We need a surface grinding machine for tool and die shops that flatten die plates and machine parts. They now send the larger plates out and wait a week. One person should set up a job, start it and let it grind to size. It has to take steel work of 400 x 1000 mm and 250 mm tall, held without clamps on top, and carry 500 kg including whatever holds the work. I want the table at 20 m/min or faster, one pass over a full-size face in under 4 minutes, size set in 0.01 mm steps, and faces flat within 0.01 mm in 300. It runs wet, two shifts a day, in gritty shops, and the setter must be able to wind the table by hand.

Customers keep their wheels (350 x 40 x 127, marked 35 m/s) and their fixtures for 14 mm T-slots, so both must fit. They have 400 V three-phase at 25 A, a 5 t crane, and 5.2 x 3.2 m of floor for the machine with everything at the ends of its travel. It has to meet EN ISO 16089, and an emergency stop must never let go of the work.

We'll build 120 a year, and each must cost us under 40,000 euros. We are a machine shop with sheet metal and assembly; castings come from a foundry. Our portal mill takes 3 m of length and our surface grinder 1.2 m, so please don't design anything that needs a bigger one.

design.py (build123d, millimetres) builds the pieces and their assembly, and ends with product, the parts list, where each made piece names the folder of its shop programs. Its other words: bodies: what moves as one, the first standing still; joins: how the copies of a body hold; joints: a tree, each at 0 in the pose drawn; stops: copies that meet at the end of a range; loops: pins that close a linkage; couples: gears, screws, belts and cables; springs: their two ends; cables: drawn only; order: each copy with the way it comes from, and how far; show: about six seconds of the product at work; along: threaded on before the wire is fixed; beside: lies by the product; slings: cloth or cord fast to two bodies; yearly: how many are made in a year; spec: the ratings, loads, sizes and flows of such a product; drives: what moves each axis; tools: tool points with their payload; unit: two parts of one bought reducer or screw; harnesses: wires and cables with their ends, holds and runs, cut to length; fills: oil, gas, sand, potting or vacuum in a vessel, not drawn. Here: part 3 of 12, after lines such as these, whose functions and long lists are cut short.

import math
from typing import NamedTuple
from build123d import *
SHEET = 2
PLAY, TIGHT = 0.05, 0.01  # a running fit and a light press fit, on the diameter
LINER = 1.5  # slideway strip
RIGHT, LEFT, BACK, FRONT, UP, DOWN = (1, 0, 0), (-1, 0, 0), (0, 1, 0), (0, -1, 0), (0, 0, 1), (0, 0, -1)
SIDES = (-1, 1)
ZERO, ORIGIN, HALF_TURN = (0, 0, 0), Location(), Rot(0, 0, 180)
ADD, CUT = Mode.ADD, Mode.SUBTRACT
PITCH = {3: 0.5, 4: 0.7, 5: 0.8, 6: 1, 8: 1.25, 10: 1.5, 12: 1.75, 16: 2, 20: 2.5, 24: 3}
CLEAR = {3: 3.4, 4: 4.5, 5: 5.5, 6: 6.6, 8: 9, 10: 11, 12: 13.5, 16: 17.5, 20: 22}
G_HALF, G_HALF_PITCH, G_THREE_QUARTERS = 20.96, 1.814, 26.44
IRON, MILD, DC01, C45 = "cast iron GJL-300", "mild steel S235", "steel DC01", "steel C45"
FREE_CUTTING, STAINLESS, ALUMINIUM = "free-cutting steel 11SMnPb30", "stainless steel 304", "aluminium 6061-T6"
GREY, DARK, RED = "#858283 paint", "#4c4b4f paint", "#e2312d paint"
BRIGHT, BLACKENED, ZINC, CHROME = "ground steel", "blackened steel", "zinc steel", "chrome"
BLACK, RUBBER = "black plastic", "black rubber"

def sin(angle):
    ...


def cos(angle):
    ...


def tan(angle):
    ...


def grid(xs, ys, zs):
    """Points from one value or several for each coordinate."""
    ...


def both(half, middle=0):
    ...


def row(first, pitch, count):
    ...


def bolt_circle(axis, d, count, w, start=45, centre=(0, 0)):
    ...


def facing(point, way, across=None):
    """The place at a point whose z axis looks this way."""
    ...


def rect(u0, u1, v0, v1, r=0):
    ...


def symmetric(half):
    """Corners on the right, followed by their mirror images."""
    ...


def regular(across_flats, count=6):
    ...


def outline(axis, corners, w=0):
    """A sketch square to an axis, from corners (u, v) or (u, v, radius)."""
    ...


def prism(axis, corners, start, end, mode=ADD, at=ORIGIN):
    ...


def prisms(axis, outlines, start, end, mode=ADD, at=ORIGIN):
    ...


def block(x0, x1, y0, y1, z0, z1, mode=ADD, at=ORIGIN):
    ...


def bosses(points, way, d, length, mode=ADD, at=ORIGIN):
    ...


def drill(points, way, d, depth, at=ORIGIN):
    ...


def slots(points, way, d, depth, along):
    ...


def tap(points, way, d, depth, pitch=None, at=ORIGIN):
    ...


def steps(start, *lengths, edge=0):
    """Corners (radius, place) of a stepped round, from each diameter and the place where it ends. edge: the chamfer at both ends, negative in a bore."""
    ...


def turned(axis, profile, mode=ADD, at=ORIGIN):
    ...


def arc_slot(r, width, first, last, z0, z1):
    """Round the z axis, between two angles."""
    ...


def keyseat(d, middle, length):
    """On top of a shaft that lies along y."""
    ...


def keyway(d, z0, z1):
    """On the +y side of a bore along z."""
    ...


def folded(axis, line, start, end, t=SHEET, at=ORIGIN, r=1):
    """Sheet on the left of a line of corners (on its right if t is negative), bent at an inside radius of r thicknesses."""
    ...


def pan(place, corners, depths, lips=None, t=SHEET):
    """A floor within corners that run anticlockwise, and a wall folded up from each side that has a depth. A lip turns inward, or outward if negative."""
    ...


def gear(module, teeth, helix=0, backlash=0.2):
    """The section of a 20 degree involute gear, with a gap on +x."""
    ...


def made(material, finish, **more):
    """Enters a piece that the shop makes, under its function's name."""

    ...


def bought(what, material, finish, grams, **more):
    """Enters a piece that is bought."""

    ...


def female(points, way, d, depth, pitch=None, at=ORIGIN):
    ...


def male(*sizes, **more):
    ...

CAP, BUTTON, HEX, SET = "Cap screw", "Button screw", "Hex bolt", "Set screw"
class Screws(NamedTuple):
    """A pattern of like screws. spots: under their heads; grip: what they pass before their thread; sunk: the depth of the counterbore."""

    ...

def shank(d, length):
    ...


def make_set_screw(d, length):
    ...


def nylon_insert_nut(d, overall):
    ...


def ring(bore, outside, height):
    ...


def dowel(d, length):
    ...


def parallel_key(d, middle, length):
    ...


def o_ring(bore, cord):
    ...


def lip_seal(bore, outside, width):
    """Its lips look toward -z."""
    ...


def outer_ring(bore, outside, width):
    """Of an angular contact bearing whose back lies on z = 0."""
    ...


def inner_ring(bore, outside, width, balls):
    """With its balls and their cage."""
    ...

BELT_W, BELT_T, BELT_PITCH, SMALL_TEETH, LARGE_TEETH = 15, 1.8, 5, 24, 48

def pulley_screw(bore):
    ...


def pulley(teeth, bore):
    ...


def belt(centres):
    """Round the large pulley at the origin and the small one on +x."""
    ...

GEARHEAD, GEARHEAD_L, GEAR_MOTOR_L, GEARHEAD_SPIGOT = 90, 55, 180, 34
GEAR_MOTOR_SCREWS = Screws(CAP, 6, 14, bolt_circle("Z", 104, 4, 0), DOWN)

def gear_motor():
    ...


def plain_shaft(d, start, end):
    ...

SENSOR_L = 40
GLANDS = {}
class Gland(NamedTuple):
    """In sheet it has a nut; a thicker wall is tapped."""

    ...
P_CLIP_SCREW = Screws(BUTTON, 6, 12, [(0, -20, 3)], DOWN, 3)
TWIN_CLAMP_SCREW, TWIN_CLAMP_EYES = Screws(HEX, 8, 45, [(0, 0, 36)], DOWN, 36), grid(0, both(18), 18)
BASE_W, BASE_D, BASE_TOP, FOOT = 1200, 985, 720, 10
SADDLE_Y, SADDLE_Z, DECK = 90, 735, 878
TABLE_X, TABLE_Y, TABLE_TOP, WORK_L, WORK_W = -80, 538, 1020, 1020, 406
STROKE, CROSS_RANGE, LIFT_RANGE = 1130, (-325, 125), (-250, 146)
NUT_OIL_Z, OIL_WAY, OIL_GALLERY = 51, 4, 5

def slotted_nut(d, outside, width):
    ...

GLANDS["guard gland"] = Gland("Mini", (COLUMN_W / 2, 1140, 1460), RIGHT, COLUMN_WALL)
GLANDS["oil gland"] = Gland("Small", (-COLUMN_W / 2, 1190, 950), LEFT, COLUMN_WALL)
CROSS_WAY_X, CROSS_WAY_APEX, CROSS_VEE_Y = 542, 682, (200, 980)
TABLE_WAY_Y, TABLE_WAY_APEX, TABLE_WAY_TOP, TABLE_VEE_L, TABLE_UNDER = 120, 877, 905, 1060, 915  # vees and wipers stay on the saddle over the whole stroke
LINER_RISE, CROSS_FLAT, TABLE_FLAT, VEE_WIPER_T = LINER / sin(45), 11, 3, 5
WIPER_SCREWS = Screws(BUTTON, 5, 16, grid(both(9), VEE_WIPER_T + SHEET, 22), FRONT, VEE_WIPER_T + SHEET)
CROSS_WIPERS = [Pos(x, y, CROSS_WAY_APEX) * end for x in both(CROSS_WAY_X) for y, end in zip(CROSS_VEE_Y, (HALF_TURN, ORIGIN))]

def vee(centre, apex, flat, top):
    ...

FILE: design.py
def saddle_vees(rise=0):
    return [vee(x, CROSS_WAY_APEX + LINER_RISE + rise, 12, SADDLE_Z) for x in both(CROSS_WAY_X)]


def table_grooves(rise=0):
    return [vee(y, TABLE_WAY_APEX + rise, TABLE_FLAT, TABLE_WAY_TOP + 1) for y in both(TABLE_WAY_Y, TABLE_Y)]


def table_vees(rise=0):
    return [vee(y, TABLE_WAY_APEX + LINER_RISE + rise, 6, TABLE_UNDER) for y in both(TABLE_WAY_Y)]


def flanks(apex, start):
    """The places of the two liners in a vee that runs along x of the place of its apex."""
    return [apex * Rot(0, 0, angle) * Pos(0, start, start) * Rot(45, 0, 0) for angle in (0, 180)]


def flank_feeds(ports, across, apex, reach, meeting):
    """Drillings from the middle of each liner's track down to the vee's oil port: mouth, way and length."""
    feeds = []
    for x, y, _ in ports:
        for s in SIDES:
            rise = Vector(across) * s * reach + (0, 0, apex + reach - meeting)
            length = round(rise.length) + 7
            feeds.append((tuple(Vector(x, y, meeting) + rise.normalized() * length), tuple(-rise.normalized()), length))
    return feeds


def liner(length, width):
    with BuildPart() as strip:
        with BuildSketch(), Locations((0, width / 2)):
            Rectangle(length, width)
            with GridLocations(120, 0, int(length // 120), 1):
                SlotOverall(70, 3, rotation=12, mode=CUT)  # oil grooves
        extrude(amount=LINER)
    return strip.part


@made("PTFE slideway liner", "#3f7f78 plastic")
def make_cross_liner():
    return liner(CROSS_VEE_Y[1] - CROSS_VEE_Y[0], 35)


@made("PTFE slideway liner", "#3f7f78 plastic")
def make_table_liner():
    return liner(TABLE_VEE_L, 28)


def vee_wiper(flat):
    with BuildPart() as wiper:
        prism("Y", vee(0, 0, flat, TABLE_UNDER - TABLE_WAY_APEX), 0, VEE_WIPER_T)
        WIPER_SCREWS.clear()
    return wiper.part


@made("felt", "grey felt")
def make_cross_wiper():
    return vee_wiper(CROSS_FLAT)


@made("felt", "grey felt")
def make_table_wiper():
    return vee_wiper(TABLE_FLAT)


@made("galvanised steel DX51D", ZINC)
def make_wiper_plate():
    """It backs the felt to within 2 of the flanks."""
    with BuildPart() as plate:
        prism("Y", [(x, z, 1.5) for x, z in vee(0, 2.5, CROSS_FLAT - 1, 35)], VEE_WIPER_T, VEE_WIPER_T + SHEET)
        WIPER_SCREWS.clear()
    return plate.part


# ---------------------------------------------------------------- Cross feed: gear motor, belt 2 : 1, ball screw 32 x 5

CROSS_Z = 775
CROSS = Pos(0, 0, CROSS_Z)
CROSS_BEARING, CROSS_BEARING_Y, HOUSING_Y, HOUSING_D = (25, 52, 15), 17, 13, 56  # 7205
CAP_GAP, CROSS_NUT_W = 0.4, 9  # the cap stands off the housing, and so clamps even the narrowest outer rings
DIAL_D, DIAL_Y, DIVISIONS, TICK_D, TICK_L = 100, (-25, 0.7), 250, 1, (3, 5)
TICK_CIRCLE = DIAL_D + 0.6
NUT_Y, BALL_NUT_Y, CROSS_BELT_Y, COLLAR_L = (330, 380), (318, 398), 158, 16
STOP_COLLARS_Y = (BALL_NUT_Y[0] - CROSS_RANGE[1] - COLLAR_L, BALL_NUT_Y[1] - CROSS_RANGE[0])
CROSS_MOTOR, UNDER_DECK = (136, 172, 781), 853
NUT_OIL_PORT = (0, 355, BASE_TOP)
CROSS_WHEEL_D, CROSS_HANDLE_AT, TABLE_WHEEL_D, TABLE_HANDLE_AT = 205, 144, 240, 270
HANDWHEEL_DEPTH, HANDWHEEL_HUB, HANDWHEEL_PARTING, HANDLE_STUD = 60, 36, 46, 10
HANDWHEEL_BORE, KEY_AT, KEY_L = 16, -17, 22
CROSS_KEY = (HANDWHEEL_BORE, DIAL_Y[0] + KEY_AT, KEY_L)

CROSS_HOUSING_SCREWS = Screws(CAP, 8, 80, bolt_circle("Y", 76, 4, 24), BACK, SADDLE_Y - 24, 24 - HOUSING_Y)
CROSS_CAP_SCREWS = Screws(CAP, 6, 16, bolt_circle("Y", 68, 4, 7.5, 0), BACK, HOUSING_Y - 7.5, 6.5)
BALL_NUT_SCREWS = Screws(CAP, 8, 25, [p for p in bolt_circle("Y", 65, 8, BALL_NUT_Y[0]) if abs(p[0]) > 1], BACK, NUT_Y[0] - BALL_NUT_Y[0])  # DIN 69051
NUT_BRACKET_SCREWS = Screws(CAP, 12, 55, grid(both(38), (342, 368), BASE_TOP - 25), UP, 25)
BRACKET_DOWELS = grid(both(22), 370, BASE_TOP - 32)
CROSS_MOTOR_SCREWS = Screws(CAP, 6, 25, bolt_circle("Y", 104, 4, CROSS_MOTOR[1] - 12, centre=CROSS_MOTOR[::2]), BACK, 12)
MOTOR_PLATE_SCREWS = Screws(CAP, 6, 25, grid(both(60, CROSS_MOTOR[0]), CROSS_MOTOR[1] - 6, UNDER_DECK - 14), UP, 14)
DIAL_SCREW = Screws(SET, 6, 8, [(0, -14, 18)], DOWN, -4)
COLLAR_D, COLLAR_PIN_D = 50, 8
COLLAR_PINS = grid(-COLLAR_D / 2, [y + COLLAR_L / 2 for y in STOP_COLLARS_Y], 0)


@bought("ball screw 32 x 5, C5, ends machined, with flanged nut", "hardened shaft steel", BRIGHT, 4900, threads=male([(0, 7, 0)], BACK, 25, 10, 1.5) + male([(0, -76, 0)], BACK, 12, 15))
def make_ball_screw():
    with BuildPart() as screw:
        turned("Y", steps(-76, (12, DIAL_Y[0] - HANDWHEEL_HUB + 1), (HANDWHEEL_BORE - TIGHT, DIAL_Y[0]), (20 - TIGHT, 7), (25, CROSS_BEARING_Y), (25 + TIGHT, 47), (30, CROSS_BELT_Y), (32, STOP_COLLARS_Y[1] + 20), edge=1))
        keyseat(*CROSS_KEY)
        drill(COLLAR_PINS, RIGHT, COLLAR_PIN_D - 2 * TIGHT, COLLAR_D)
    return screw.part


@bought("ball screw 32 x 5, C5, ends machined, with flanged nut", "bearing steel 100Cr6", BRIGHT, 900)
def make_ball_nut():
    with BuildPart() as nut:
        turned("Y", steps(BALL_NUT_Y[0], (80, NUT_Y[0]), (50 - 2 * TIGHT, BALL_NUT_Y[1]), edge=1))
        block(-40, 40, *BALL_NUT_Y, -31, 31, Mode.INTERSECT)
        drill([(0, BALL_NUT_Y[0], 0)], BACK, 32 + PLAY, 80)
        drill([(0, NUT_OIL_PORT[1], 0)], DOWN, 4, 25)
        BALL_NUT_SCREWS.clear()
    return nut.part


@bought("shaft collar DIN 705 B, 32 x 50 x 16, for a cross pin", MILD, BLACKENED, 140)
def make_stop_collar():
    with BuildPart() as collar:
        turned("Z", rect(16, COLLAR_D / 2, 0, COLLAR_L))
        drill([(-COLLAR_D / 2, 0, COLLAR_L / 2)], RIGHT, COLLAR_PIN_D, COLLAR_D)
    return collar.part


@bought("hardened dowel pin ISO 8734, 8 x 50", "bearing steel 100Cr6", BRIGHT, 20)
def make_dowel_pin():
    return dowel(COLLAR_PIN_D, COLLAR_D)


@made(IRON, GREY)
def make_nut_bracket():
    local = CROSS.inverse()
    with BuildPart() as bracket:
        prism("Y", symmetric([(52, BASE_TOP - CROSS_Z), (52, 32, 12)]), *NUT_Y)
        drill([(0, NUT_Y[0], 0)], BACK, 50, 50)
        BALL_NUT_SCREWS.tap()
        NUT_BRACKET_SCREWS.tap(local)
        drill(BRACKET_DOWELS, UP, COLLAR_PIN_D, COLLAR_D + 2, local)
        tap([NUT_OIL_PORT], UP, 8, 10, 1, local)
        drill([NUT_OIL_PORT], UP, 4, 36, local)
    return bracket.part


@made(C45, BLACKENED)
def make_cross_housing():
    with BuildPart() as housing:
        turned("Y", steps(HOUSING_Y, (DIAL_D, SADDLE_Y), (HOUSING_D - 3 * TIGHT, SADDLE_Y + 12), edge=0.5))
        turned("Y", steps(HOUSING_Y, (CROSS_BEARING[1] - TIGHT, CROSS_BEARING_Y + 2 * CROSS_BEARING[2]), (46, SADDLE_Y + 12)), CUT)
        CROSS_HOUSING_SCREWS.clear()
        CROSS_CAP_SCREWS.tap()
    return housing.part


@made(C45, BLACKENED)
def make_cross_cap():
    with BuildPart() as cap:
        turned("Y", steps(1, (DIAL_D, HOUSING_Y - CAP_GAP), (CROSS_BEARING[1] - 2 * PLAY, CROSS_BEARING_Y)))
        turned("Y", steps(1, (21, 6), (46, CROSS_BEARING_Y)), CUT)
        drill([(0, 1, TICK_CIRCLE / 2)], BACK, TICK_D, TICK_L[1])
        CROSS_CAP_SCREWS.clear()
    return cap.part


@bought("angular contact bearing 7205, 25 x 52 x 15", "bearing steel 100Cr6", BRIGHT, 60)
def make_cross_bearing_outer():
    return outer_ring(*CROSS_BEARING)


@bought("angular contact bearing 7205, 25 x 52 x 15", "bearing steel 100Cr6", BRIGHT, 70)
def make_cross_bearing_inner():
    return inner_ring(*CROSS_BEARING, 12)


@bought("lock nut KMK 5, M25x1.5, 38 x 9, with a threaded insert that a set screw locks on the shaft", C45, BLACKENED, 30, threads=female([ZERO], UP, 25, CROSS_NUT_W, 1.5))
def make_cross_lock_nut():
    with BuildPart() as nut:
        add(slotted_nut(25, 38, CROSS_NUT_W))
        prism("X", regular(2.5), 16.5, 19, CUT, Rot(0, 0, 45) * Pos(0, 0, 5.5))
    return nut.part


@made(ALUMINIUM, "aluminium")
def make_cross_dial():
    ticks = bolt_circle("Y", TICK_CIRCLE, DIVISIONS, DIAL_Y[1], 90)  # 0.02 a division
    with BuildPart() as dial:
        turned("Y", rect(10, DIAL_D / 2, *DIAL_Y))
        drill([p for k, p in enumerate(ticks) if k % 5], FRONT, TICK_D, TICK_L[0])
        drill(ticks[::5], FRONT, TICK_D, TICK_L[1])
        drill(DIAL_SCREW.mouths(), UP, 7, DIAL_D)
        DIAL_SCREW.tap()
    return dial.part


@made(MILD, BLACKENED)
def make_motor_plate():
    x, back, z = CROSS_MOTOR
    ear = UNDER_DECK - MOTOR_PLATE_SCREWS.grip
    with BuildPart() as plate:
        prism("Y", symmetric([(47, z - 47, 5), (47, ear, 3.5), (72, ear), (72, UNDER_DECK)]), back - CROSS_MOTOR_SCREWS.grip, back, at=Pos(x, 0, 0))
        drill([CROSS_MOTOR], FRONT, GEARHEAD_SPIGOT + PLAY, CROSS_MOTOR_SCREWS.grip)
        CROSS_MOTOR_SCREWS.clear()
        slots(MOTOR_PLATE_SCREWS.spots, UP, CLEAR[MOTOR_PLATE_SCREWS.d], MOTOR_PLATE_SCREWS.grip, RIGHT)
    return plate.part


@bought("three-phase gear motor 400 V 40 W, 90 frame, 3.6 : 1", ALUMINIUM, "#8d999c paint", 3400, threads=GEAR_MOTOR_SCREWS.threads())
def make_cross_motor():
    return gear_motor()


@bought("three-phase gear motor 400 V 40 W, 90 frame, 3.6 : 1", C45, BRIGHT, 100)
def make_cross_motor_shaft():
    return plain_shaft(15, -30, 42)


@bought("timing pulley HTD 5M, 48 teeth, bore 30", ALUMINIUM, "aluminium", 230, threads=pulley_screw(30).threads())
def make_cross_pulley():
    return pulley(LARGE_TEETH, 30)


@bought("timing belt HTD 455-5M-15", "rubber CR", RUBBER, 27, flexible=True)
def make_cross_belt():
    return belt(math.hypot(CROSS_MOTOR[0], CROSS_MOTOR[2] - CROSS_Z))


def handle_seat(d, angle):
    return Rot(0, 0, angle) * Pos(d / 2 - 19, 0, HANDWHEEL_DEPTH)


def handwheel_casting(d, handle_at):
    r, h, hub = d / 2, HANDWHEEL_DEPTH, HANDWHEEL_HUB
    outside = [(0, 0), (0.42 * r - 3, 0), (0.42 * r, 10), (0.5 * r, 11), (r - 2, 35), (r, HANDWHEEL_PARTING), (r - 1.5, h)]
    with BuildPart() as wheel:
        with Locations(*[handle_seat(d, angle) * Pos(1.5, 0, 0) for angle in row(handle_at, 36, 10)]):
            Cone(15, 12, 23, align=(Align.CENTER, Align.CENTER, Align.MAX))  # finger grips
        turned("Z", [*outside, (r - 5, h), (r - 5, h - 1), (r - 8, 46), (0.46 * r, 20), (0.25 * r + 1, 20), (0.25 * r, hub), (0, hub)])
    return wheel.part


def handwheel(d, bore, handle_at):
    with BuildPart() as wheel:
        add(handwheel_casting(d, handle_at))
        Hole(bore / 2)
        keyway(bore, 0, HANDWHEEL_HUB)
        tap([ZERO], DOWN, 8, HANDLE_STUD + 2, at=handle_seat(d, handle_at))
    return wheel.part


@made("aluminium A356", "#2e2d2f paint")
def make_cross_handwheel():
    return handwheel(CROSS_WHEEL_D, HANDWHEEL_BORE, CROSS_HANDLE_AT)


@made("aluminium A356", "#77767a paint")
def make_table_handwheel():
    return handwheel(TABLE_WHEEL_D, HANDWHEEL_BORE, TABLE_HANDLE_AT)


@bought("revolving handle 24 x 80, stud M8", "bakelite", BLACK, 70, threads=male([ZERO], DOWN, 8, HANDLE_STUD))
def make_wheel_handle():
    with BuildPart() as handle:
        shank(8, HANDLE_STUD)
        turned("Z", [(0, 0), (8, 0), (12, 62, 40), (11, 80, 4), (0, 80)])
        prism("Z", regular(5), 75, 80, CUT)
    return handle.part


FOLDING_HANDLE, HANDLE_PIVOT, TANG = "fold-away handle 20 x 80 with detent, stud M8", 14, 6


@bought(FOLDING_HANDLE, FREE_CUTTING, BLACKENED, 25, threads=male([ZERO], DOWN, 8, HANDLE_STUD))
def make_handle_fork():
    with BuildPart() as fork:
        shank(8, HANDLE_STUD)
        turned("Z", steps(0, (18, HANDLE_PIVOT + TANG + 1), edge=0.5))
        block(-9, 9, *both(TANG / 2 + PLAY), HANDLE_PIVOT - TANG, 2 * HANDLE_PIVOT, CUT)
        bosses([(0, -TANG, HANDLE_PIVOT)], BACK, 4, 2 * TANG)
    return fork.part


@bought(FOLDING_HANDLE, "bakelite", BLACK, 45)
def make_folding_handle():
    with BuildPart() as handle:
        prism("Y", [(-12, -TANG), (TANG, -TANG, TANG), (TANG, TANG), (-12, TANG)], *both(TANG / 2), at=Pos(0, 0, HANDLE_PIVOT))
        turned("X", [(0, -10), (7, -10), (10, -62, 40), (9, -80, 4), (0, -80)], at=Pos(0, 0, HANDLE_PIVOT))
        drill([(0, -TANG, HANDLE_PIVOT)], BACK, 4 + PLAY, 2 * TANG)
    return handle.part


@bought("DIN1587 M12", MILD, CHROME, 28)
def make_dome_nut():
    with BuildPart() as nut:
        prism("Z", regular(18), 0, 9.6)
        turned("Z", [(0, 9.6), (8.55, 9.6), (8.55, 24, 8.4), (0, 24)])
        drill([ZERO], UP, 12, 14.4)
    return nut.part


@bought("parallel key DIN 6885 A 5 x 5 x 22", C45, BRIGHT, 4)
def make_handwheel_key():
    return parallel_key(HANDWHEEL_BORE, KEY_AT, KEY_L)


# ---------------------------------------------------------------- Hand feed of the table: the handwheel is pushed in to mesh a 64 : 17 stage ahead of the rack

PINION_X, PINION_Z, PINION_D, PINION_TEETH, PINION_PUSH, PINION_Y = -665, 862, 18, 18, 22, (358, 376)
GEAR_MODULE, GEAR_TEETH, GEAR_BACKLASH, GEAR_Y = 1, (17, 64), 0.1, (246, 266)
LAY_X, SLIDING_GEAR_Y = PINION_X - GEAR_MODULE * sum(GEAR_TEETH) / 2, [y - PINION_PUSH for y in GEAR_Y]
PINION, LAY = Pos(PINION_X, 0, PINION_Z), Pos(LAY_X, 0, PINION_Z)
TABLE_WHEEL_Y, SPRING_ROOM = -125, (26, 35)
PINION_BOX_Y, PINION_SEAT_Y, PINION_BOX_TOP = (TABLE_WHEEL_Y + PINION_PUSH, 267), (-10, 267), 900
PINION_THREAD_Y, PINION_KEY = (TABLE_WHEEL_Y - 51, TABLE_WHEEL_Y - 37), (HANDWHEEL_BORE, TABLE_WHEEL_Y + KEY_AT, KEY_L)
PINION_COLLAR_Y, PINION_NECK, LAY_JOURNALS, LAY_NECK, LAY_END, GEAR_COVER_END = (200, 206), 14, (16, 42), 28, 215, 283
PINION_PROFILE = steps(PINION_THREAD_Y[0], (12, PINION_THREAD_Y[1]), (9.4, TABLE_WHEEL_Y - 33), (HANDWHEEL_BORE - TIGHT, TABLE_WHEEL_Y), (PINION_D - 2 * PLAY, PINION_COLLAR_Y[0]), (22, PINION_COLLAR_Y[1]), (PINION_NECK, SLIDING_GEAR_Y[1]))
LAY_PROFILE = steps(LAY_END, (LAY_JOURNALS[0] - PLAY, GEAR_Y[0] - 1.8), (24, GEAR_Y[0]), (50, PINION_BOX_Y[1] - 0.2), (LAY_JOURNALS[1] - 2 * PLAY, GEAR_COVER_END), (LAY_NECK, PINION_Y[1]))
GEAR_HEAD, GEAR_HEAD_Y = rect(LAY_X - 44, -BASE_W / 2 - 36, 816, PINION_BOX_TOP + 4, 6), 233
PINION_BOX_STOCK, CORE_WINDOW = 3, rect(-5, 235, 840, 872, 8)
GEAR_ROOMS = [(LAY_X, 68, GEAR_Y[0] - 2), (PINION_X, 24, PINION_COLLAR_Y[0])]  # place, diameter and floor

GEAR_COVER_SCREWS = Screws(CAP, 6, 25, grid((LAY_X - 35, PINION_X + 20), GEAR_COVER_END - 6.5, (826, 894)), FRONT, GEAR_COVER_END - 6.5 - PINION_BOX_Y[1], 6.5)
GEAR_COVER_PINS = [(LAY_X - 18, PINION_BOX_Y[1], 823), (PINION_X + 2, PINION_BOX_Y[1], 894)]
GEAR_NIPPLE = (LAY_X - 44, sum(GEAR_Y) / 2, PINION_Z)
PINION_OILER = (PINION_X, 90, PINION_BOX_TOP)
OILER_PLUG = Screws(SET, 6, 8, [PINION_OILER], DOWN)
RACK_MODULE, RACK_BACKLASH, RACK_GAPS, RACK_Y, RACK_TOP = 2, 0.2, 190, (-181, -161), 903
RACK_PITCH, RACK_LINE = math.pi * RACK_MODULE, PINION_Z + RACK_MODULE * PINION_TEETH / 2
RACK_FIRST = LAY_X - TABLE_X - 104 * RACK_PITCH
RACK_X = (RACK_FIRST - RACK_PITCH / 2, RACK_FIRST + (RACK_GAPS - 0.5) * RACK_PITCH)
RACK_SCREWS = Screws(CAP, 6, 16, grid(row(-1240, 185, 7), RACK_Y[0] - 5.5, 894), BACK, 5.5, 6.5)
PINION_BOX_SCREWS = Screws(CAP, 10, 40, grid(-BASE_W / 2 - 22, (20, 135, 250), 798), RIGHT, 22)


def pinion_box_casting():
    """It is drawn from the sand seat first, and has stock on the seat and both ends."""
    seat, front, back = PINION_BOX_STOCK - BASE_W / 2, PINION_BOX_Y[0] - 5, PINION_BOX_Y[1] + 5.5
    with BuildPart() as box:
        extrude(outline("X", rect(front, back, 825, PINION_BOX_TOP + 1), seat), seat - PINION_X + 32, LEFT, taper=1.1)
        extrude(outline("X", rect(GEAR_HEAD_Y, back, 813, PINION_BOX_TOP + 7), seat), seat - GEAR_NIPPLE[0], LEFT, taper=1.1)
        fillet([edge for edge in box.edges().filter_by(Axis.Y) if edge.center().X < PINION_X], 6)
        extrude(outline("X", rect(LAY_END - 12, GEAR_Y[1], *both(18, PINION_Z), 10), seat), seat - LAY_X + 17, LEFT, taper=1.1)
        extrude(outline("X", [(PINION_SEAT_Y[0], 780, 10), (back, 780), (back, 840), (PINION_SEAT_Y[0], 840)], seat), PINION_BOX_SCREWS.grip + PINION_BOX_STOCK, LEFT, taper=1.1)
    return box.part


def pinion_box_core():
    seat = -BASE_W / 2
    with BuildPart() as core:
        prism("X", CORE_WINDOW, seat - 12, seat + PINION_BOX_STOCK)
        prism("X", rect(-60, 250, 840, 872, 8), seat - 45, seat - 12)
    return core.part


@made(IRON, GREY)
def make_pinion_box():
    front, back = PINION_BOX_Y
    with BuildPart() as box:
        add(pinion_box_casting())
        block(LAY_X - 50, -BASE_W / 2, front, back, 0, TABLE_UNDER, Mode.INTERSECT)
        add(pinion_box_core(), mode=CUT)
        turned("Y", steps(front, (SPRING_ROOM[0], front + SPRING_ROOM[1]), (PINION_D, back)), CUT, PINION)
        drill([PINION_OILER], DOWN, OIL_WAY, PINION_BOX_TOP - PINION_Z)
        OILER_PLUG.tap()
        for x, d, floor in (*GEAR_ROOMS, (LAY_X, LAY_JOURNALS[0], LAY_END - 3)):
            drill([(x, back, PINION_Z)], FRONT, d, back - floor)
        drill(GEAR_COVER_PINS, FRONT, 5 - 2 * TIGHT, 12)
        tap([GEAR_NIPPLE], RIGHT, 6, 11)
        GEAR_COVER_SCREWS.tap()
        PINION_BOX_SCREWS.clear()
    return box.part


@made(IRON, GREY)
def make_gear_cover():
    with BuildPart() as cover:
        prism("Y", GEAR_HEAD, PINION_BOX_Y[1], GEAR_COVER_END)
        drill([(LAY_X, GEAR_COVER_END, PINION_Z)], FRONT, LAY_JOURNALS[1], GEAR_COVER_END - PINION_BOX_Y[1])
        drill(GEAR_COVER_PINS, BACK, 5 + 2 * TIGHT, GEAR_COVER_END - PINION_BOX_Y[1])
        GEAR_COVER_SCREWS.clear()
    return cover.part


def tooth_entry(teeth, y, way):
    """The chamfer at the end of the teeth that slides into mesh."""
    tip = GEAR_MODULE * (teeth + 2) / 2
    return [(tip - 1.5, y), (tip + 0.5, y), (tip + 0.5, y + 2 * way)]


def spur_gear(module, teeth, front, back, backlash):
    extrude(facing((0, front, 0), BACK) * gear(module, teeth, backlash=backlash), back - front, BACK)


@made(C45, BRIGHT)
def make_pinion_shaft():
    with BuildPart() as shaft:
        turned("Y", PINION_PROFILE)
        spur_gear(GEAR_MODULE, GEAR_TEETH[0], *SLIDING_GEAR_Y, GEAR_BACKLASH)
        turned("Y", tooth_entry(GEAR_TEETH[0], SLIDING_GEAR_Y[1], -1), CUT)
        keyseat(*PINION_KEY)
    return shaft.part


@made(C45, BRIGHT)
def make_rack_pinion():
    """It stays in the rack, and idles in grease while the oil drives the table."""
    with BuildPart() as shaft:
        turned("Y", LAY_PROFILE)
        spur_gear(GEAR_MODULE, GEAR_TEETH[1], *GEAR_Y, GEAR_BACKLASH)
        turned("Y", tooth_entry(GEAR_TEETH[1], GEAR_Y[0], 1), CUT)
        spur_gear(RACK_MODULE, PINION_TEETH, *PINION_Y, RACK_BACKLASH)
    return shaft.part


@made("spring steel", BLACKENED)
def make_pinion_spring():
    return ring(20, 24, PINION_PUSH + SPRING_ROOM[1])


@made(C45, BRIGHT)
def make_rack():
    gap = symmetric([(RACK_PITCH / 4 - h * tan(20), RACK_LINE + h) for h in (-RACK_MODULE, 1.25 * RACK_MODULE)])
    teeth = [(x + gap[k][0], gap[k][1]) for x in row(RACK_FIRST, RACK_PITCH, RACK_GAPS) for k in (3, 2, 1, 0)]
    with BuildPart() as rack:
        prism("Y", [(RACK_X[0], RACK_TOP), (RACK_X[0], gap[0][1]), *teeth, (RACK_X[1], gap[0][1]), (RACK_X[1], RACK_TOP)], *RACK_Y)
        RACK_SCREWS.tap()
    return rack.part


# ---------------------------------------------------------------- Table cylinder, 50 / 25, and its valves

RAM_Z, RAM_BORE, RAM_ROD, RAM_TUBE_D, PISTON_L, TROUGH_Z, TABLE_OVER = 870, 50, 25, 60, 50, 830, 2560
RAM, RAM_END, RAM_HEAD_L = Pos(0, TABLE_Y, RAM_Z), (STROKE + PISTON_L) / 2, 85
RAM_PORT, PORT_L, SIDE_BORE = (RAM_END + 50, 0, TROUGH_Z - RAM_Z), 16, 10
ROD_WIPER = (33, 5)
CUSHION_L, CUSHION_D, CUSHION_BORE = 40, (31.8, 31.4), 32  # the spears throttle the last of each stroke
ROD_THREADS = [(20, 1.5, 1, PISTON_L / 2), (16, PITCH[16], TABLE_OVER / 2 + 15, TABLE_OVER / 2 + 46)]
ROD_LEAD_IN = [(RAM_ROD / 2, TABLE_OVER / 2 - 4.5), (RAM_ROD / 2 - 1.25, TABLE_OVER / 2)]  # 15 degrees, for the lips of seal and wiper
ROD_PROFILE = [*steps(1, (20, PISTON_L / 2), (RAM_ROD, TABLE_OVER / 2), edge=1)[:-3], *ROD_LEAD_IN, (8, TABLE_OVER / 2), *steps(0, (16, ROD_THREADS[1][3]), edge=1)[-3:]]
RAM_SCREWS = Screws(CAP, 10, 90, grid([s * (RAM_END + x) for s in SIDES for x in (33, 71)], both(43), 29), DOWN, 69, 11)
GLAND_SCREWS = Screws(CAP, 6, 25, bolt_circle("X", 50, 4, RAM_END + RAM_HEAD_L + 10), LEFT, 10)
ROD_BRACKET_SCREWS = Screws(CAP, 10, 40, grid(TABLE_OVER / 2 + 20, both(30), (935, 972)), LEFT, 20)

THROTTLE_AT = (-254, 185)
THROTTLE, SPEED_HUB = Pos(*THROTTLE_AT, UNDER_DECK), Pos(*THROTTLE_AT, DECK + 1)
VALVE_BLOCK_Y, VALVE_BLOCK_H, NG6_Z = (-60, 90), 98, -50
SPOOL_D, SPOOL_Z, SPOOL_STEM, SPOOL_GROOVES = 30, (-85, 0), 16, [(26.7, z, z + 2.7) for z in (-80, -16)]
SPOOL_PROFILE = steps(SPOOL_Z[0], *[step for d, a, b in SPOOL_GROOVES for step in ((SPOOL_D - 0.03, a), (d, b))], (SPOOL_D - 0.03, SPOOL_Z[1] - 0.2), (SPOOL_STEM - 2 * PLAY, 58))
SPEED_PIN_R, SPEED_SLOT_W, SPEED_SLOT_H, SPEED_SLOT_ENDS = 19, 5.2, 9, (0.3, 89.7)
SPEED_LEVER, SPEED_LEVER_SEAT = Rot(0, 0, -45) * Pos(26, 0, 32) * Rot(0, 78, 0), ([(0, 0, 2)], DOWN, 10, 15)
SPEED_HUB_SCREW = Screws(SET, 8, 16, [(-SPOOL_STEM / 2 - 16 + TIGHT, 0, 20)], RIGHT, -4)


def ng6(u, v):
    """A place of ISO 4401 size 03 on the block's rear face."""
    return 21.5 - u, VALVE_BLOCK_Y[1], NG6_Z + 15.5 - v


NG6_PORTS = {"T": ng6(21.5, 5.1), "A": ng6(12.7, 15.5), "B": ng6(30.2, 15.5), "P": ng6(21.5, 25.9)}
GALLERY_D, GALLERY_ENDS = 7.5, {"T": -38, "A": 63, "B": 63, "P": -38}
VALVE_PORTS = {"P": (60, 35, NG6_PORTS["P"][2]), "T": (60, -35, NG6_Z), "A": (60, 70, NG6_Z), "B": (-60, 70, NG6_Z)}
SIDE_DEPTHS = {"P": 62, "T": 60, "A": 55, "B": 55}
BYPASS_AT, BYPASS_L, LOCATING_PIN = (0, -35, -VALVE_BLOCK_H), 63, ng6(33, 31.75)
LINK_X, LINK_Z, LINK_D = 26, -24, 5  # plugged drillings from A and B to the spool
LINKS = [
    *[([(s * 60, 0, LINK_Z)], (-s, 0, 0), 50) for s in SIDES],
    (grid(both(LINK_X), VALVE_BLOCK_Y[1], LINK_Z), FRONT, VALVE_BLOCK_Y[1] + 2),
    (grid(both(LINK_X), VALVE_PORTS["A"][1], 0), DOWN, -NG6_Z),
]
TAPER_PLUG_D, TAPER_PLUG_L, TAPER_PLUG_PITCH = 8, 8, 1
SPOOL_BORE, NOTCH_ROOT, NOTCH_ANGLE = 8, 10.1, 60
SPOOL_HOLES = [([(0, 16, NG6_PORTS["P"][2])], FRONT, SPOOL_BORE, 32), ([(16, 0, NG6_PORTS["T"][2])], LEFT, SPOOL_BORE, 32), ([(16, 0, LINK_Z)], LEFT, LINK_D, 32)]
VALVE_SCREWS = Screws(CAP, 8, 80, grid(both(40, THROTTLE_AT[0]), (THROTTLE_AT[1] - 12, THROTTLE_AT[1] + 12), UNDER_DECK - 66), UP, 66, 32)
SANDWICH_H, SOLENOID_BODY = 40, 42
SOLENOID_Y = VALVE_BLOCK_Y[1] + SANDWICH_H
SOLENOID_SCREWS = Screws(CAP, 5, 90, [tuple(Vector(ng6(*p)) + (0, SANDWICH_H + SOLENOID_BODY, 0)) for p in ((0, 0), (40.5, -0.75), (40.5, 31.75), (0, 31))], FRONT, SANDWICH_H + SOLENOID_BODY)
SOLENOID_PLUGS = grid(both(70), SOLENOID_Y + 21.5, NG6_Z - 56)
FITTING_L, ELBOW_H = 50, 34


@made(IRON, BRIGHT, threads=female([(-PISTON_L / 2, 0, 0)], RIGHT, 20, PISTON_L, 1.5))
def make_piston():
    face, tip = PISTON_L / 2, PISTON_L / 2 + CUSHION_L
    spear = [(CUSHION_D[0] / 2, face), (CUSHION_D[1] / 2, tip), (0, tip)]
    with BuildPart() as piston:
        turned("X", steps(-face, (RAM_BORE - 2 * PLAY, -3), (40, 3), (RAM_BORE - 2 * PLAY, face), edge=1))
        turned("X", [*spear, *[(r, -x) for r, x in spear[::-1]]])
        turned("X", steps(-tip, (RAM_ROD + 2 * PLAY, -face), (20, face), (RAM_ROD + 2 * PLAY, tip)), CUT)
    return piston.part


@bought("piston seal 50 x 40 x 5.5, double-acting", "rubber PU", "#2b62b8 plastic", 5)
def make_piston_seal():
    with BuildPart() as seal:
        turned("X", rect(19.6, RAM_BORE / 2 + 0.3, -2.75, 2.75, 2))
    return seal.part


@made(C45, CHROME, threads=[male([(a, 0, 0)], RIGHT, d, b - a, pitch)[0] for d, pitch, a, b in ROD_THREADS])
def make_piston_rod():
    with BuildPart() as rod:
        turned("X", ROD_PROFILE)
    return rod.part


@bought("ISO7040 M16", MILD, ZINC, 40)
def make_rod_nut():
    return nylon_insert_nut(16, 19.6)


@made("structural steel S355", GREY)
def make_cylinder_tube():
    end = RAM_END + 20
    with BuildPart() as tube:
        turned("X", steps(-end, (RAM_TUBE_D, end)))
        turned("X", steps(-end, (RAM_BORE, end), edge=-1), CUT)
    return tube.part


@made(IRON, GREY)
def make_cylinder_head():
    x, end = RAM_END, RAM_END + RAM_HEAD_L
    with BuildPart() as head:
        block(x + 20, end, -56, 56, *both(RAM_Z - TROUGH_Z))
        turned("X", steps(x, (RAM_BORE - PLAY, x + 8), (45.2, x + 12), (RAM_BORE - PLAY, x + 20)))
        turned("X", steps(x, (CUSHION_BORE, x + 58), (RAM_ROD + 2 * PLAY, end - 7), (33, end)), CUT)
        tap([RAM_PORT], UP, G_HALF, PORT_L, G_HALF_PITCH)
        drill([RAM_PORT], UP, SIDE_BORE, 30)
        RAM_SCREWS.clear()
        GLAND_SCREWS.tap()
    return head.part


@made(C45, BLACKENED)
def make_cylinder_gland():
    x = RAM_END + RAM_HEAD_L
    with BuildPart() as gland:
        turned("X", rect(RAM_ROD / 2 + 0.2, 33, x, x + GLAND_SCREWS.grip))
        drill([(x + GLAND_SCREWS.grip, 0, 0)], LEFT, *ROD_WIPER)
        GLAND_SCREWS.clear()
    return gland.part


@bought("hydraulic rod seal 25 x 33 x 7", "rubber PU", "#2b62b8 plastic", 2)
def make_rod_seal():
    return lip_seal(RAM_ROD - 0.4, 33, 7)  # its lip is preloaded


@bought("metal-cased rod wiper 25 x 33 x 5", "rubber PU", RUBBER, 4)
def make_rod_wiper():
    return lip_seal(RAM_ROD, *ROD_WIPER)


@bought("ORING 45x3", "rubber NBR", RUBBER, 1)
def make_head_ring():
    return o_ring(45, 3)


@bought("ORING 26.5x2", "rubber NBR", RUBBER, 1)
def make_spool_ring():
    return o_ring(26.5, 2)


@made(MILD, BLACKENED)
def make_rod_bracket():
    x, t = TABLE_OVER / 2, ROD_BRACKET_SCREWS.grip
    with BuildPart() as bracket:
        prism("X", symmetric([(22, RAM_Z - 17, 8), (45, TABLE_UNDER, 20), (45, 988, 5)]), x, x + t)
        drill([(x, 0, RAM_Z)], RIGHT, CLEAR[16], t)
        ROD_BRACKET_SCREWS.clear()
    return bracket.part


@made(IRON, BLACKENED)
def make_valve_block():
    back = VALVE_BLOCK_Y[1]
    with BuildPart() as valve:
        prism("Z", rect(-60, 60, *VALVE_BLOCK_Y, 2), -VALVE_BLOCK_H, 0)
        turned("Z", steps(-VALVE_BLOCK_H, (3, SPOOL_Z[0]), (SPOOL_D, 0)), CUT)
        for name, port in VALVE_PORTS.items():
            inward = LEFT if port[0] > 0 else RIGHT
            drill([NG6_PORTS[name]], FRONT, GALLERY_D, back - GALLERY_ENDS[name])
            tap([port], inward, G_HALF, PORT_L, G_HALF_PITCH)
            drill([port], inward, SIDE_BORE, SIDE_DEPTHS[name])
        drill([BYPASS_AT], UP, SIDE_BORE, BYPASS_L)
        tap([BYPASS_AT], UP, G_HALF, 14, G_HALF_PITCH)
        drill([LOCATING_PIN], FRONT, 4, 5)
        for mouths, way, depth in LINKS:
            drill(mouths, way, LINK_D, depth)
            tap(mouths, way, TAPER_PLUG_D, TAPER_PLUG_L + 2, TAPER_PLUG_PITCH)
        VALVE_SCREWS.clear(THROTTLE.inverse())
        SOLENOID_SCREWS.tap()
    return valve.part


@bought("taper plug DIN 906 M8x1, with pre-applied thread sealant, 250 bar", MILD, ZINC, 2, threads=male([ZERO], DOWN, TAPER_PLUG_D, TAPER_PLUG_L, TAPER_PLUG_PITCH))
def make_taper_plug():
    return make_set_screw(TAPER_PLUG_D, TAPER_PLUG_L)


@made("case-hardening steel 16MnCr5", BRIGHT)
def make_throttle_spool():
    """At stop it lets the pump run to the tank, shuts the exhaust and joins A to B for the handwheel. From 30 degrees on, two vee notches meter the exhaust."""
    notch = [(NOTCH_ROOT, 0), *[(SPOOL_D / 2, z) for z in both((SPOOL_D / 2 - NOTCH_ROOT) * tan(NOTCH_ANGLE / 2))]]
    with BuildPart() as spool:
        turned("Z", SPOOL_PROFILE)
        for hole in SPOOL_HOLES:
            drill(*hole)
        for side in (ORIGIN, HALF_TURN):
            prism("Y", notch, -SPOOL_D / 2, 0, CUT, side * Pos(0, 0, NG6_PORTS["T"][2]))
    return spool.part


@bought("cross-port relief valve, NG6 sandwich, A to B and B to A, direct acting, 50 l/min, both set to 27 bar", "cast iron", "#35507a paint", 1500)
def make_brake_valve():
    """While the table is braked, it passes the oil of one end of the cylinder into the other."""
    y = VALVE_BLOCK_Y[1]
    with BuildPart() as valve:
        prism("Y", rect(-45, 45, *both(22, NG6_Z), 2), y, SOLENOID_Y)
        prism("X", regular(22), -68, 68, at=Pos(0, y + SANDWICH_H / 2, NG6_Z))
        turned("X", steps(-90, (14, 90), edge=1), at=Pos(0, y + SANDWICH_H / 2, NG6_Z))
        drill(NG6_PORTS.values(), BACK, GALLERY_D, SANDWICH_H)
        SOLENOID_SCREWS.clear()
    return valve.part


@bought("directional valve NG6, 4/3, all ports shut at rest, soft shift in 0.2 s, two solenoids 24 V 30 W", "cast iron", "#35507a paint", 1950)
def make_reversing_valve():
    y = SOLENOID_Y
    with BuildPart() as valve:
        prism("Y", rect(-35, 35, *both(23, NG6_Z), 3), y, y + SOLENOID_BODY)
        turned("X", steps(-105, (26, -92), (40, 92), (26, 105), edge=1), at=Pos(0, y + 21.5, NG6_Z))
        prisms("Z", [rect(*both(14, u), *both(14, v), 3) for u, v, _ in SOLENOID_PLUGS], SOLENOID_PLUGS[0][2], NG6_Z - 9)
        drill(NG6_PORTS.values(), BACK, GALLERY_D, SANDWICH_H + 16)
        SOLENOID_SCREWS.clear()
    return valve.part


@bought("screw plug DIN 908 G1/2 with seal", "brass C360", "brass", 22, threads=male([ZERO], DOWN, G_HALF, 11, G_HALF_PITCH))
def make_screw_plug():
    with BuildPart() as plug:
        turned("Z", steps(-11, (G_HALF, 0), (26, 4), edge=0.6))
        prism("Z", regular(10), -3, 4, CUT)
    return plug.part


NIPPLE_BORE = 8  # the least of ISO 12151 for DN12; in the hose, the pump's 35 l/min run at 4.6 m/s


def swivel_union():
    """The adaptor is screwed into the port first, so the hose never has to turn."""
    turned("Z", steps(-12, (G_HALF, 22), edge=0.6))
    prism("Z", regular(27), 0, 8)
    prism("Z", regular(25), 10, 22)


@bought("hydraulic hose end DN12, crimped, with swivel nut and its adaptor G1/2, ISO 8434-6", MILD, ZINC, 150, threads=male([ZERO], DOWN, G_HALF, 12, G_HALF_PITCH))
def make_hose_end():
    with BuildPart() as end:
        swivel_union()
        turned("Z", steps(22, (18, 25), (26, FITTING_L)))
        Hole(NIPPLE_BORE / 2)
    return end.part


@bought("hydraulic hose elbow DN12, crimped, with swivel nut and its adaptor G1/2, ISO 8434-6", MILD, ZINC, 195, threads=male([ZERO], DOWN, G_HALF, 12, G_HALF_PITCH))
def make_hose_elbow():
    with BuildPart() as elbow:
        swivel_union()
        prism("Y", rect(-11, 16, 22, ELBOW_H + 11, 4), -11, 11)
        bosses([(16, 0, ELBOW_H)], RIGHT, 26, FITTING_L - 16)
        drill([(0, 0, ELBOW_H + 6)], DOWN, 11, 2 * ELBOW_H)
        drill([(0, 0, ELBOW_H)], RIGHT, NIPPLE_BORE, FITTING_L)
    return elbow.part


@made(C45, BLACKENED)
def make_speed_hub():
    with BuildPart() as hub:
        turned("Z", steps(0, (54, 44), edge=1))
        drill([ZERO], UP, SPOOL_STEM, 34)
        arc_slot(SPEED_PIN_R, SPEED_SLOT_W, *SPEED_SLOT_ENDS, 0, SPEED_SLOT_H)
        drill(*SPEED_LEVER_SEAT, SPEED_LEVER)
        SPEED_HUB_SCREW.tap()
    return hub.part


@made(FREE_CUTTING, CHROME)
def make_speed_lever():
    with BuildPart() as lever:
        turned("Z", [(0, -12), (4.5, -12), (5 + 1.5 * TIGHT, -11), (5 + 1.5 * TIGHT, 45), (8, 80), (8, 92, 3), (0, 92)])
    return lever.part


@bought("hardened dowel pin ISO 8734, 5 x 20", "bearing steel 100Cr6", BRIGHT, 3)
def make_stop_pin():
    return dowel(5, 20)


# ---------------------------------------------------------------- Saddle

BEAM_L, BEAM_W, ARM_X, ARM_FRONT, ARM_END = 2220, 314, 455, -30, 1300
BEAM_Y = both(BEAM_W / 2, TABLE_Y)
GUTTER_Y, GUTTER_Z, GUTTER_BACK, GUTTER_ENDS, GUTTER_DRAIN = (770, 850), (750, 835), 885, (-1900, 1085), (-1355, 810)
PANEL_Y, PANEL_Z, PANEL_END = GUTTER_Y[1], (848, 1533), 1432
GUTTER_LINK, GUTTER_LINK_D, GUTTER_LINK_HOLE = (sum(GUTTER_Y) / 2, 768), 25, 25.03
PANEL_GUTTER = (180, 22, 30)  # half length, half width and height
PANEL_GUTTERS = [Pos(s * 442, PANEL_Y - PANEL_GUTTER[1], GUTTER_Z[1]) * Rot(0, 0, 90 - 90 * s) for s in SIDES]
PANEL_GUTTER_SCREWS = Screws(BUTTON, 6, 12, grid((38, 133), 0, SHEET), DOWN, SHEET)
SADDLE_EYES, EYE_THREAD = grid(both(527), 200, DECK) + grid(both(527), 995, GUTTER_Z[1]), (16, 27)  # for eye bolts
UPRIGHT_X, UPRIGHT_W, UPRIGHT_T, UPRIGHT_FOOT = 500, 40, 25, 12
DOG_COVER_Y, DOG_COVER_X, DOG_COVER_TOP, DOG_Z = 285, (-1340, 1030), 992, 935
SENSOR_BLOCK_X, SENSOR_BLOCK_Y, SENSOR_BLOCK_TOP = (-214, -46), (185, DOG_COVER_Y - 0.5), 928
SENSORS, SENSOR_LEAD_D, SENSOR_POCKET = grid((-165, -95), 295, 903), 24, (44, 40)
SENSOR_LEADS = [(x, 236, DECK) for x, _, _ in SENSORS]
SCALE_X, SCALE_Y, SCALE_Z, READER_Y = -616, (690, 1300), (706, 740), 905
TABLE_OIL_PORTS = grid(-220, both(TABLE_WAY_Y, TABLE_Y), 812)
TABLE_OIL_DEPTH = 47
TABLE_OIL_FEEDS = flank_feeds(TABLE_OIL_PORTS, BACK, TABLE_WAY_APEX, 17, TABLE_OIL_PORTS[0][2] + TABLE_OIL_DEPTH - 3)
POST_X, POST_Y, POST_Z = (968, 1008), (PANEL_Y - 6, PANEL_Y + 60), (890, 1600)
CABLE_ARM_X, CABLE_ARM_END, CABLE_ARM_Z = (1020, 1026), 1130, (793, 843)
GLANDS["saddle gland"] = Gland("Large", (BASE_W / 2, 745, 787), RIGHT, 24)
HOOK_PATH = [(x, POST_Y[1] - 10, z) for x, z in ((POST_X[1], 1597), (1040, 1597), (1040, 1548), (1008, 1548), (1008, 1573))]
STUB_D, STUB_L = 50, 45
HOSE_BRACKET_T, HOSES_X = 8, 415
TWIN_CLAMPS = [
    *[facing((x, 208, DECK - 20), DOWN) for x in (45, 225)],
    facing((370, 600, TABLE_OIL_PORTS[0][2]), DOWN, BACK),
    facing((HOSES_X, 1050, GUTTER_Z[1] + HOSE_BRACKET_T), UP, FRONT),
    facing((HOSES_X, ARM_END - HOSE_BRACKET_T, 985), FRONT, DOWN),
]
DECK_CLIP = facing((0, 255, DECK - 20), DOWN)
PANEL_HOLE_AT = (-395, PANEL_Y, 1343)
PANEL_CLIP = facing((-800, PANEL_Y + SHEET, 915), BACK, (cos(80), 0, sin(80)))

SENSOR_BLOCK_SCREWS = Screws(CAP, 6, 35, grid((-130, -60), 198, DECK - 20), UP, 20)
DOG_COVER_SCREWS = Screws(HEX, 6, 10, grid(row(-550, 220, 6), 305, DECK + 3), DOWN, 3)
FRONT_BOX_SCREWS = Screws(BUTTON, 5, 10, grid((480, 570), 60, DECK + SHEET), DOWN, SHEET)
GUTTER_SCREWS = [Screws(BUTTON, 8, 12, grid(s * (BASE_W / 2 + SHEET), (784, 836), (775, 820)), (-s, 0, 0), SHEET) for s in SIDES]
UPRIGHT_SCREWS = Screws(CAP, 8, 25, grid([s * UPRIGHT_X + x for s in SIDES for x in both(22)], (915, 955), GUTTER_Z[1] + UPRIGHT_FOOT), DOWN, UPRIGHT_FOOT)
PANEL_SCREWS = Screws(BUTTON, 8, 12, grid(both(UPRIGHT_X), PANEL_Y, (900, 1100, 1313, 1483)), BACK, SHEET)
GUTTER_TIES = Screws(BUTTON, 6, 12, grid((-1400, -1040, -680, 680, 900, 1050), PANEL_Y - SHEET, 866), BACK, 2 * SHEET)
SCALE_SCREWS = Screws(CAP, 4, 30, grid(SCALE_X - 22, (SCALE_Y[0] + 8, SCALE_Y[1] - 8), sum(SCALE_Z) / 2), RIGHT, 22)
SCALE_COVER_SCREWS = Screws(BUTTON, 4, 8, grid(SCALE_X + 7, (880, 1080, 1280), 745 + SHEET), DOWN, SHEET)
HOSE_BRACKET_SCREWS = Screws(CAP, 8, 25, grid(ARM_X + 22, (1060, 1240), GUTTER_Z[1] + HOSE_BRACKET_T), DOWN, HOSE_BRACKET_T)
SADDLE_TAPPED = [
    *[MOTOR_PLATE_SCREWS, VALVE_SCREWS, PINION_BOX_SCREWS, DOG_COVER_SCREWS, FRONT_BOX_SCREWS, *GUTTER_SCREWS, UPRIGHT_SCREWS, SCALE_SCREWS, SCALE_COVER_SCREWS],
    *[WIPER_SCREWS.moved(place) for place in CROSS_WIPERS],
    *[PANEL_GUTTER_SCREWS.moved(*PANEL_GUTTERS), HOSE_BRACKET_SCREWS, P_CLIP_SCREW.moved(DECK_CLIP), *[TWIN_CLAMP_SCREW.moved(place) for place in TWIN_CLAMPS[:-2]]],
]


def saddle_casting():
    w, end, (front, back), roof = BASE_W / 2, BEAM_L / 2, BEAM_Y, TABLE_OIL_PORTS[0][2]
    with BuildPart() as saddle:
        prism("Z", symmetric([(ARM_X, SADDLE_Y, 10), (ARM_X, ARM_FRONT, 5), (w, ARM_FRONT, 5), (w, back)]), SADDLE_Z, DECK)
        prisms("Z", [rect(s * ARM_X, s * w, back - 20, ARM_END, 5) for s in SIDES], SADDLE_Z, GUTTER_Z[1])
        prism("Y", symmetric([(w, SADDLE_Z + 12), (700, 780), (end, 808), (end, TABLE_WAY_TOP)]), front, back)
        prism("Y", [(SCALE_X, 700), (-w - 3, 700), (-w - 3, SADDLE_Z), (-w + 10, SADDLE_Z), (-w + 10, 745), (SCALE_X, 745)], *SCALE_Y)
        prism("X", rect(*both(70, TABLE_Y), TROUGH_Z, 930, 6), -end, end, CUT)
        prism("X", rect(322, front, 860, 900, 5), -w, w, CUT)  # the rack runs here
        prisms("X", table_grooves(), -end, end, CUT)
        under = [(SADDLE_Y + 20, SADDLE_Z), (front, SADDLE_Z), (front, 842), (304, 842), (304, DECK - 20), (SADDLE_Y + 20, DECK - 20)]
        for x0, x1 in ((-485, 250), (266, 485)):
            prism("X", under, x0, x1, CUT)
            prism("Z", rect(x0, x1, front + 18, back - 18, 10), SADDLE_Z, roof, CUT)
        for s in SIDES:
            prism("X", rect(SADDLE_Y + 20, front, 760, 842, 8), s * 480, s * (w - 26), CUT)
            prism("X", rect(front + 18, back - 18, 760, roof, 8), s * 480, s * (w - 22), CUT)
            prisms("X", [rect(y, y + 270, 758, 810, 8) for y in (back + 20, back + 310)], s * ARM_X, s * (w - 24), CUT)
            prism("Z", rect(s * (ARM_X + 22), s * (w - 26), ARM_FRONT + 20, SADDLE_Y, 10), SADDLE_Z, DECK - 20, CUT)
            prism("Z", rect(s * 540, s * 668, *both(22, TABLE_Y), 15), 765, TROUGH_Z, CUT)
            prisms("Z", [rect(s * x, s * (x + 145), *both(26, y), 10) for x in row(612, 164, 3) for y in both(113, TABLE_Y)], 745, 856, CUT)
            prisms("Z", [rect(s * x0, s * x1, *both(26, y), 10) for x0, x1 in ((10, 195), (275, 410), (428, 578)) for y in both(113, TABLE_Y)], 770, 856, CUT)
        prisms("Y", [rect(x0, x1, 700, roof, 10) for x0, x1 in ((-460, -370), (-240, 230), (300, 440))], front - 1, back, CUT)
        prisms("Y", [rect(-60, 60, 700, 825, 10), rect(290, 485, 700, roof, 10)], front - 1, front + 30, CUT)
        prism("X", rect(180, 296, 770, DECK - 20, 10), 240, 276, CUT)  # for hoses and cables
        drill([(-w, *GUTTER_LINK)], RIGHT, 32, BASE_W)
        block(-60, 60, SADDLE_Y, SADDLE_Y + 30, SADDLE_Z, DECK)
        block(-62, 62, VALVE_BLOCK_Y[0] - 2, VALVE_BLOCK_Y[1] + 2, 0, 10, at=THROTTLE)
        block(*both(76, CROSS_MOTOR[0]), *both(8, CROSS_MOTOR[1] - 6), UNDER_DECK, DECK)
        prisms("Y", saddle_vees(), *CROSS_VEE_Y)
    return saddle.part


@made(IRON, GREY)
def make_saddle():
    with BuildPart() as saddle:
        add(saddle_casting())
        drill([(0, SADDLE_Y, CROSS_Z)], BACK, HOUSING_D, 30)
        drill([(*THROTTLE_AT, DECK)], DOWN, SPOOL_STEM + 1, 30)
        drill([(THROTTLE_AT[0] + SPEED_PIN_R, THROTTLE_AT[1], DECK)], DOWN, 5 - 2 * TIGHT, 12)
        drill(SENSOR_LEADS, DOWN, SENSOR_LEAD_D, 20)
        tap(TABLE_OIL_PORTS, UP, 8, 10, 1)
        drill(TABLE_OIL_PORTS, UP, 6, TABLE_OIL_DEPTH)
        for mouth, way, length in TABLE_OIL_FEEDS:
            drill([mouth], way, OIL_GALLERY, length)
        tap(SADDLE_EYES, DOWN, *EYE_THREAD)
        SENSOR_BLOCK_SCREWS.clear()
        GLANDS["saddle gland"].cut()
        for screws in (*SADDLE_TAPPED, *mount_screws("Saddle-1"), CROSS_HOUSING_SCREWS.moved(CROSS), RAM_SCREWS.moved(RAM)):
            screws.tap()
    return saddle.part


@made(ALUMINIUM, GREY)
def make_sensor_block():
    with BuildPart() as housing:
        prism("Z", rect(*SENSOR_BLOCK_X, *SENSOR_BLOCK_Y, 2), DECK, SENSOR_BLOCK_TOP)
        drill(SENSOR_LEADS, UP, *SENSOR_POCKET)
        drill(SENSORS, FRONT, 12, SENSOR_L + 2)
        SENSOR_BLOCK_SCREWS.tap()
    return housing.part


@made(DC01, GREY)
def make_front_box():
    with BuildPart() as box:
        pan(facing((0, ARM_FRONT - 2 * SHEET, 0), BACK), rect(374, BASE_W / 2 + 3, -DECK - SHEET, -SADDLE_Z - 3), (122, 122, 0, 122))
        FRONT_BOX_SCREWS.clear()
    return box.part


@made(DC01, GREY)
def make_dog_cover():
    y = DOG_COVER_Y
    with BuildPart() as cover:
        folded("X", [(y, DECK), (y, DOG_COVER_TOP), (y + 24, DOG_COVER_TOP)], *DOG_COVER_X, -SHEET)
        prisms("Y", [rect(*ends, *both(8, DOG_Z), 8) for ends in ((-1235, -808), (-770, -210), (-172, 388), (426, 986))], y, y + SHEET, CUT)
        drill(SENSORS, FRONT, 22, 12)
    return cover.part


@made(MILD, GREY)
def make_dog_cover_foot():
    y = DOG_COVER_Y + SHEET
    with BuildPart() as foot:
        block(*both(BASE_W / 2), y, y + 30, DECK, DECK + DOG_COVER_SCREWS.grip)
        DOG_COVER_SCREWS.clear()
    return foot.part


def gutter(side):
    low, high = GUTTER_Z
    pan(Pos(0, 0, low), rect(SIDES[side] * BASE_W / 2, GUTTER_ENDS[side], *GUTTER_Y), (high - low, high - low, GUTTER_BACK - low, high - low))
    drill([(SIDES[side] * BASE_W / 2, *GUTTER_LINK)], (SIDES[side], 0, 0), GUTTER_LINK_HOLE, SHEET)
    GUTTER_SCREWS[side].clear()
    GUTTER_TIES.clear()


@made(DC01, GREY)
def make_left_gutter():
    with BuildPart() as trough:
        gutter(0)
        drill([(*GUTTER_DRAIN, GUTTER_Z[0])], UP, STUB_D - 4, SHEET)
    return trough.part


@made(DC01, GREY)
def make_right_gutter():
    with BuildPart() as trough:
        gutter(1)
        drill(mount_screws("Right gutter-1")[0].mouths(), FRONT, CLEAR[MOUNT_SCREW.d], SHEET)
    return trough.part
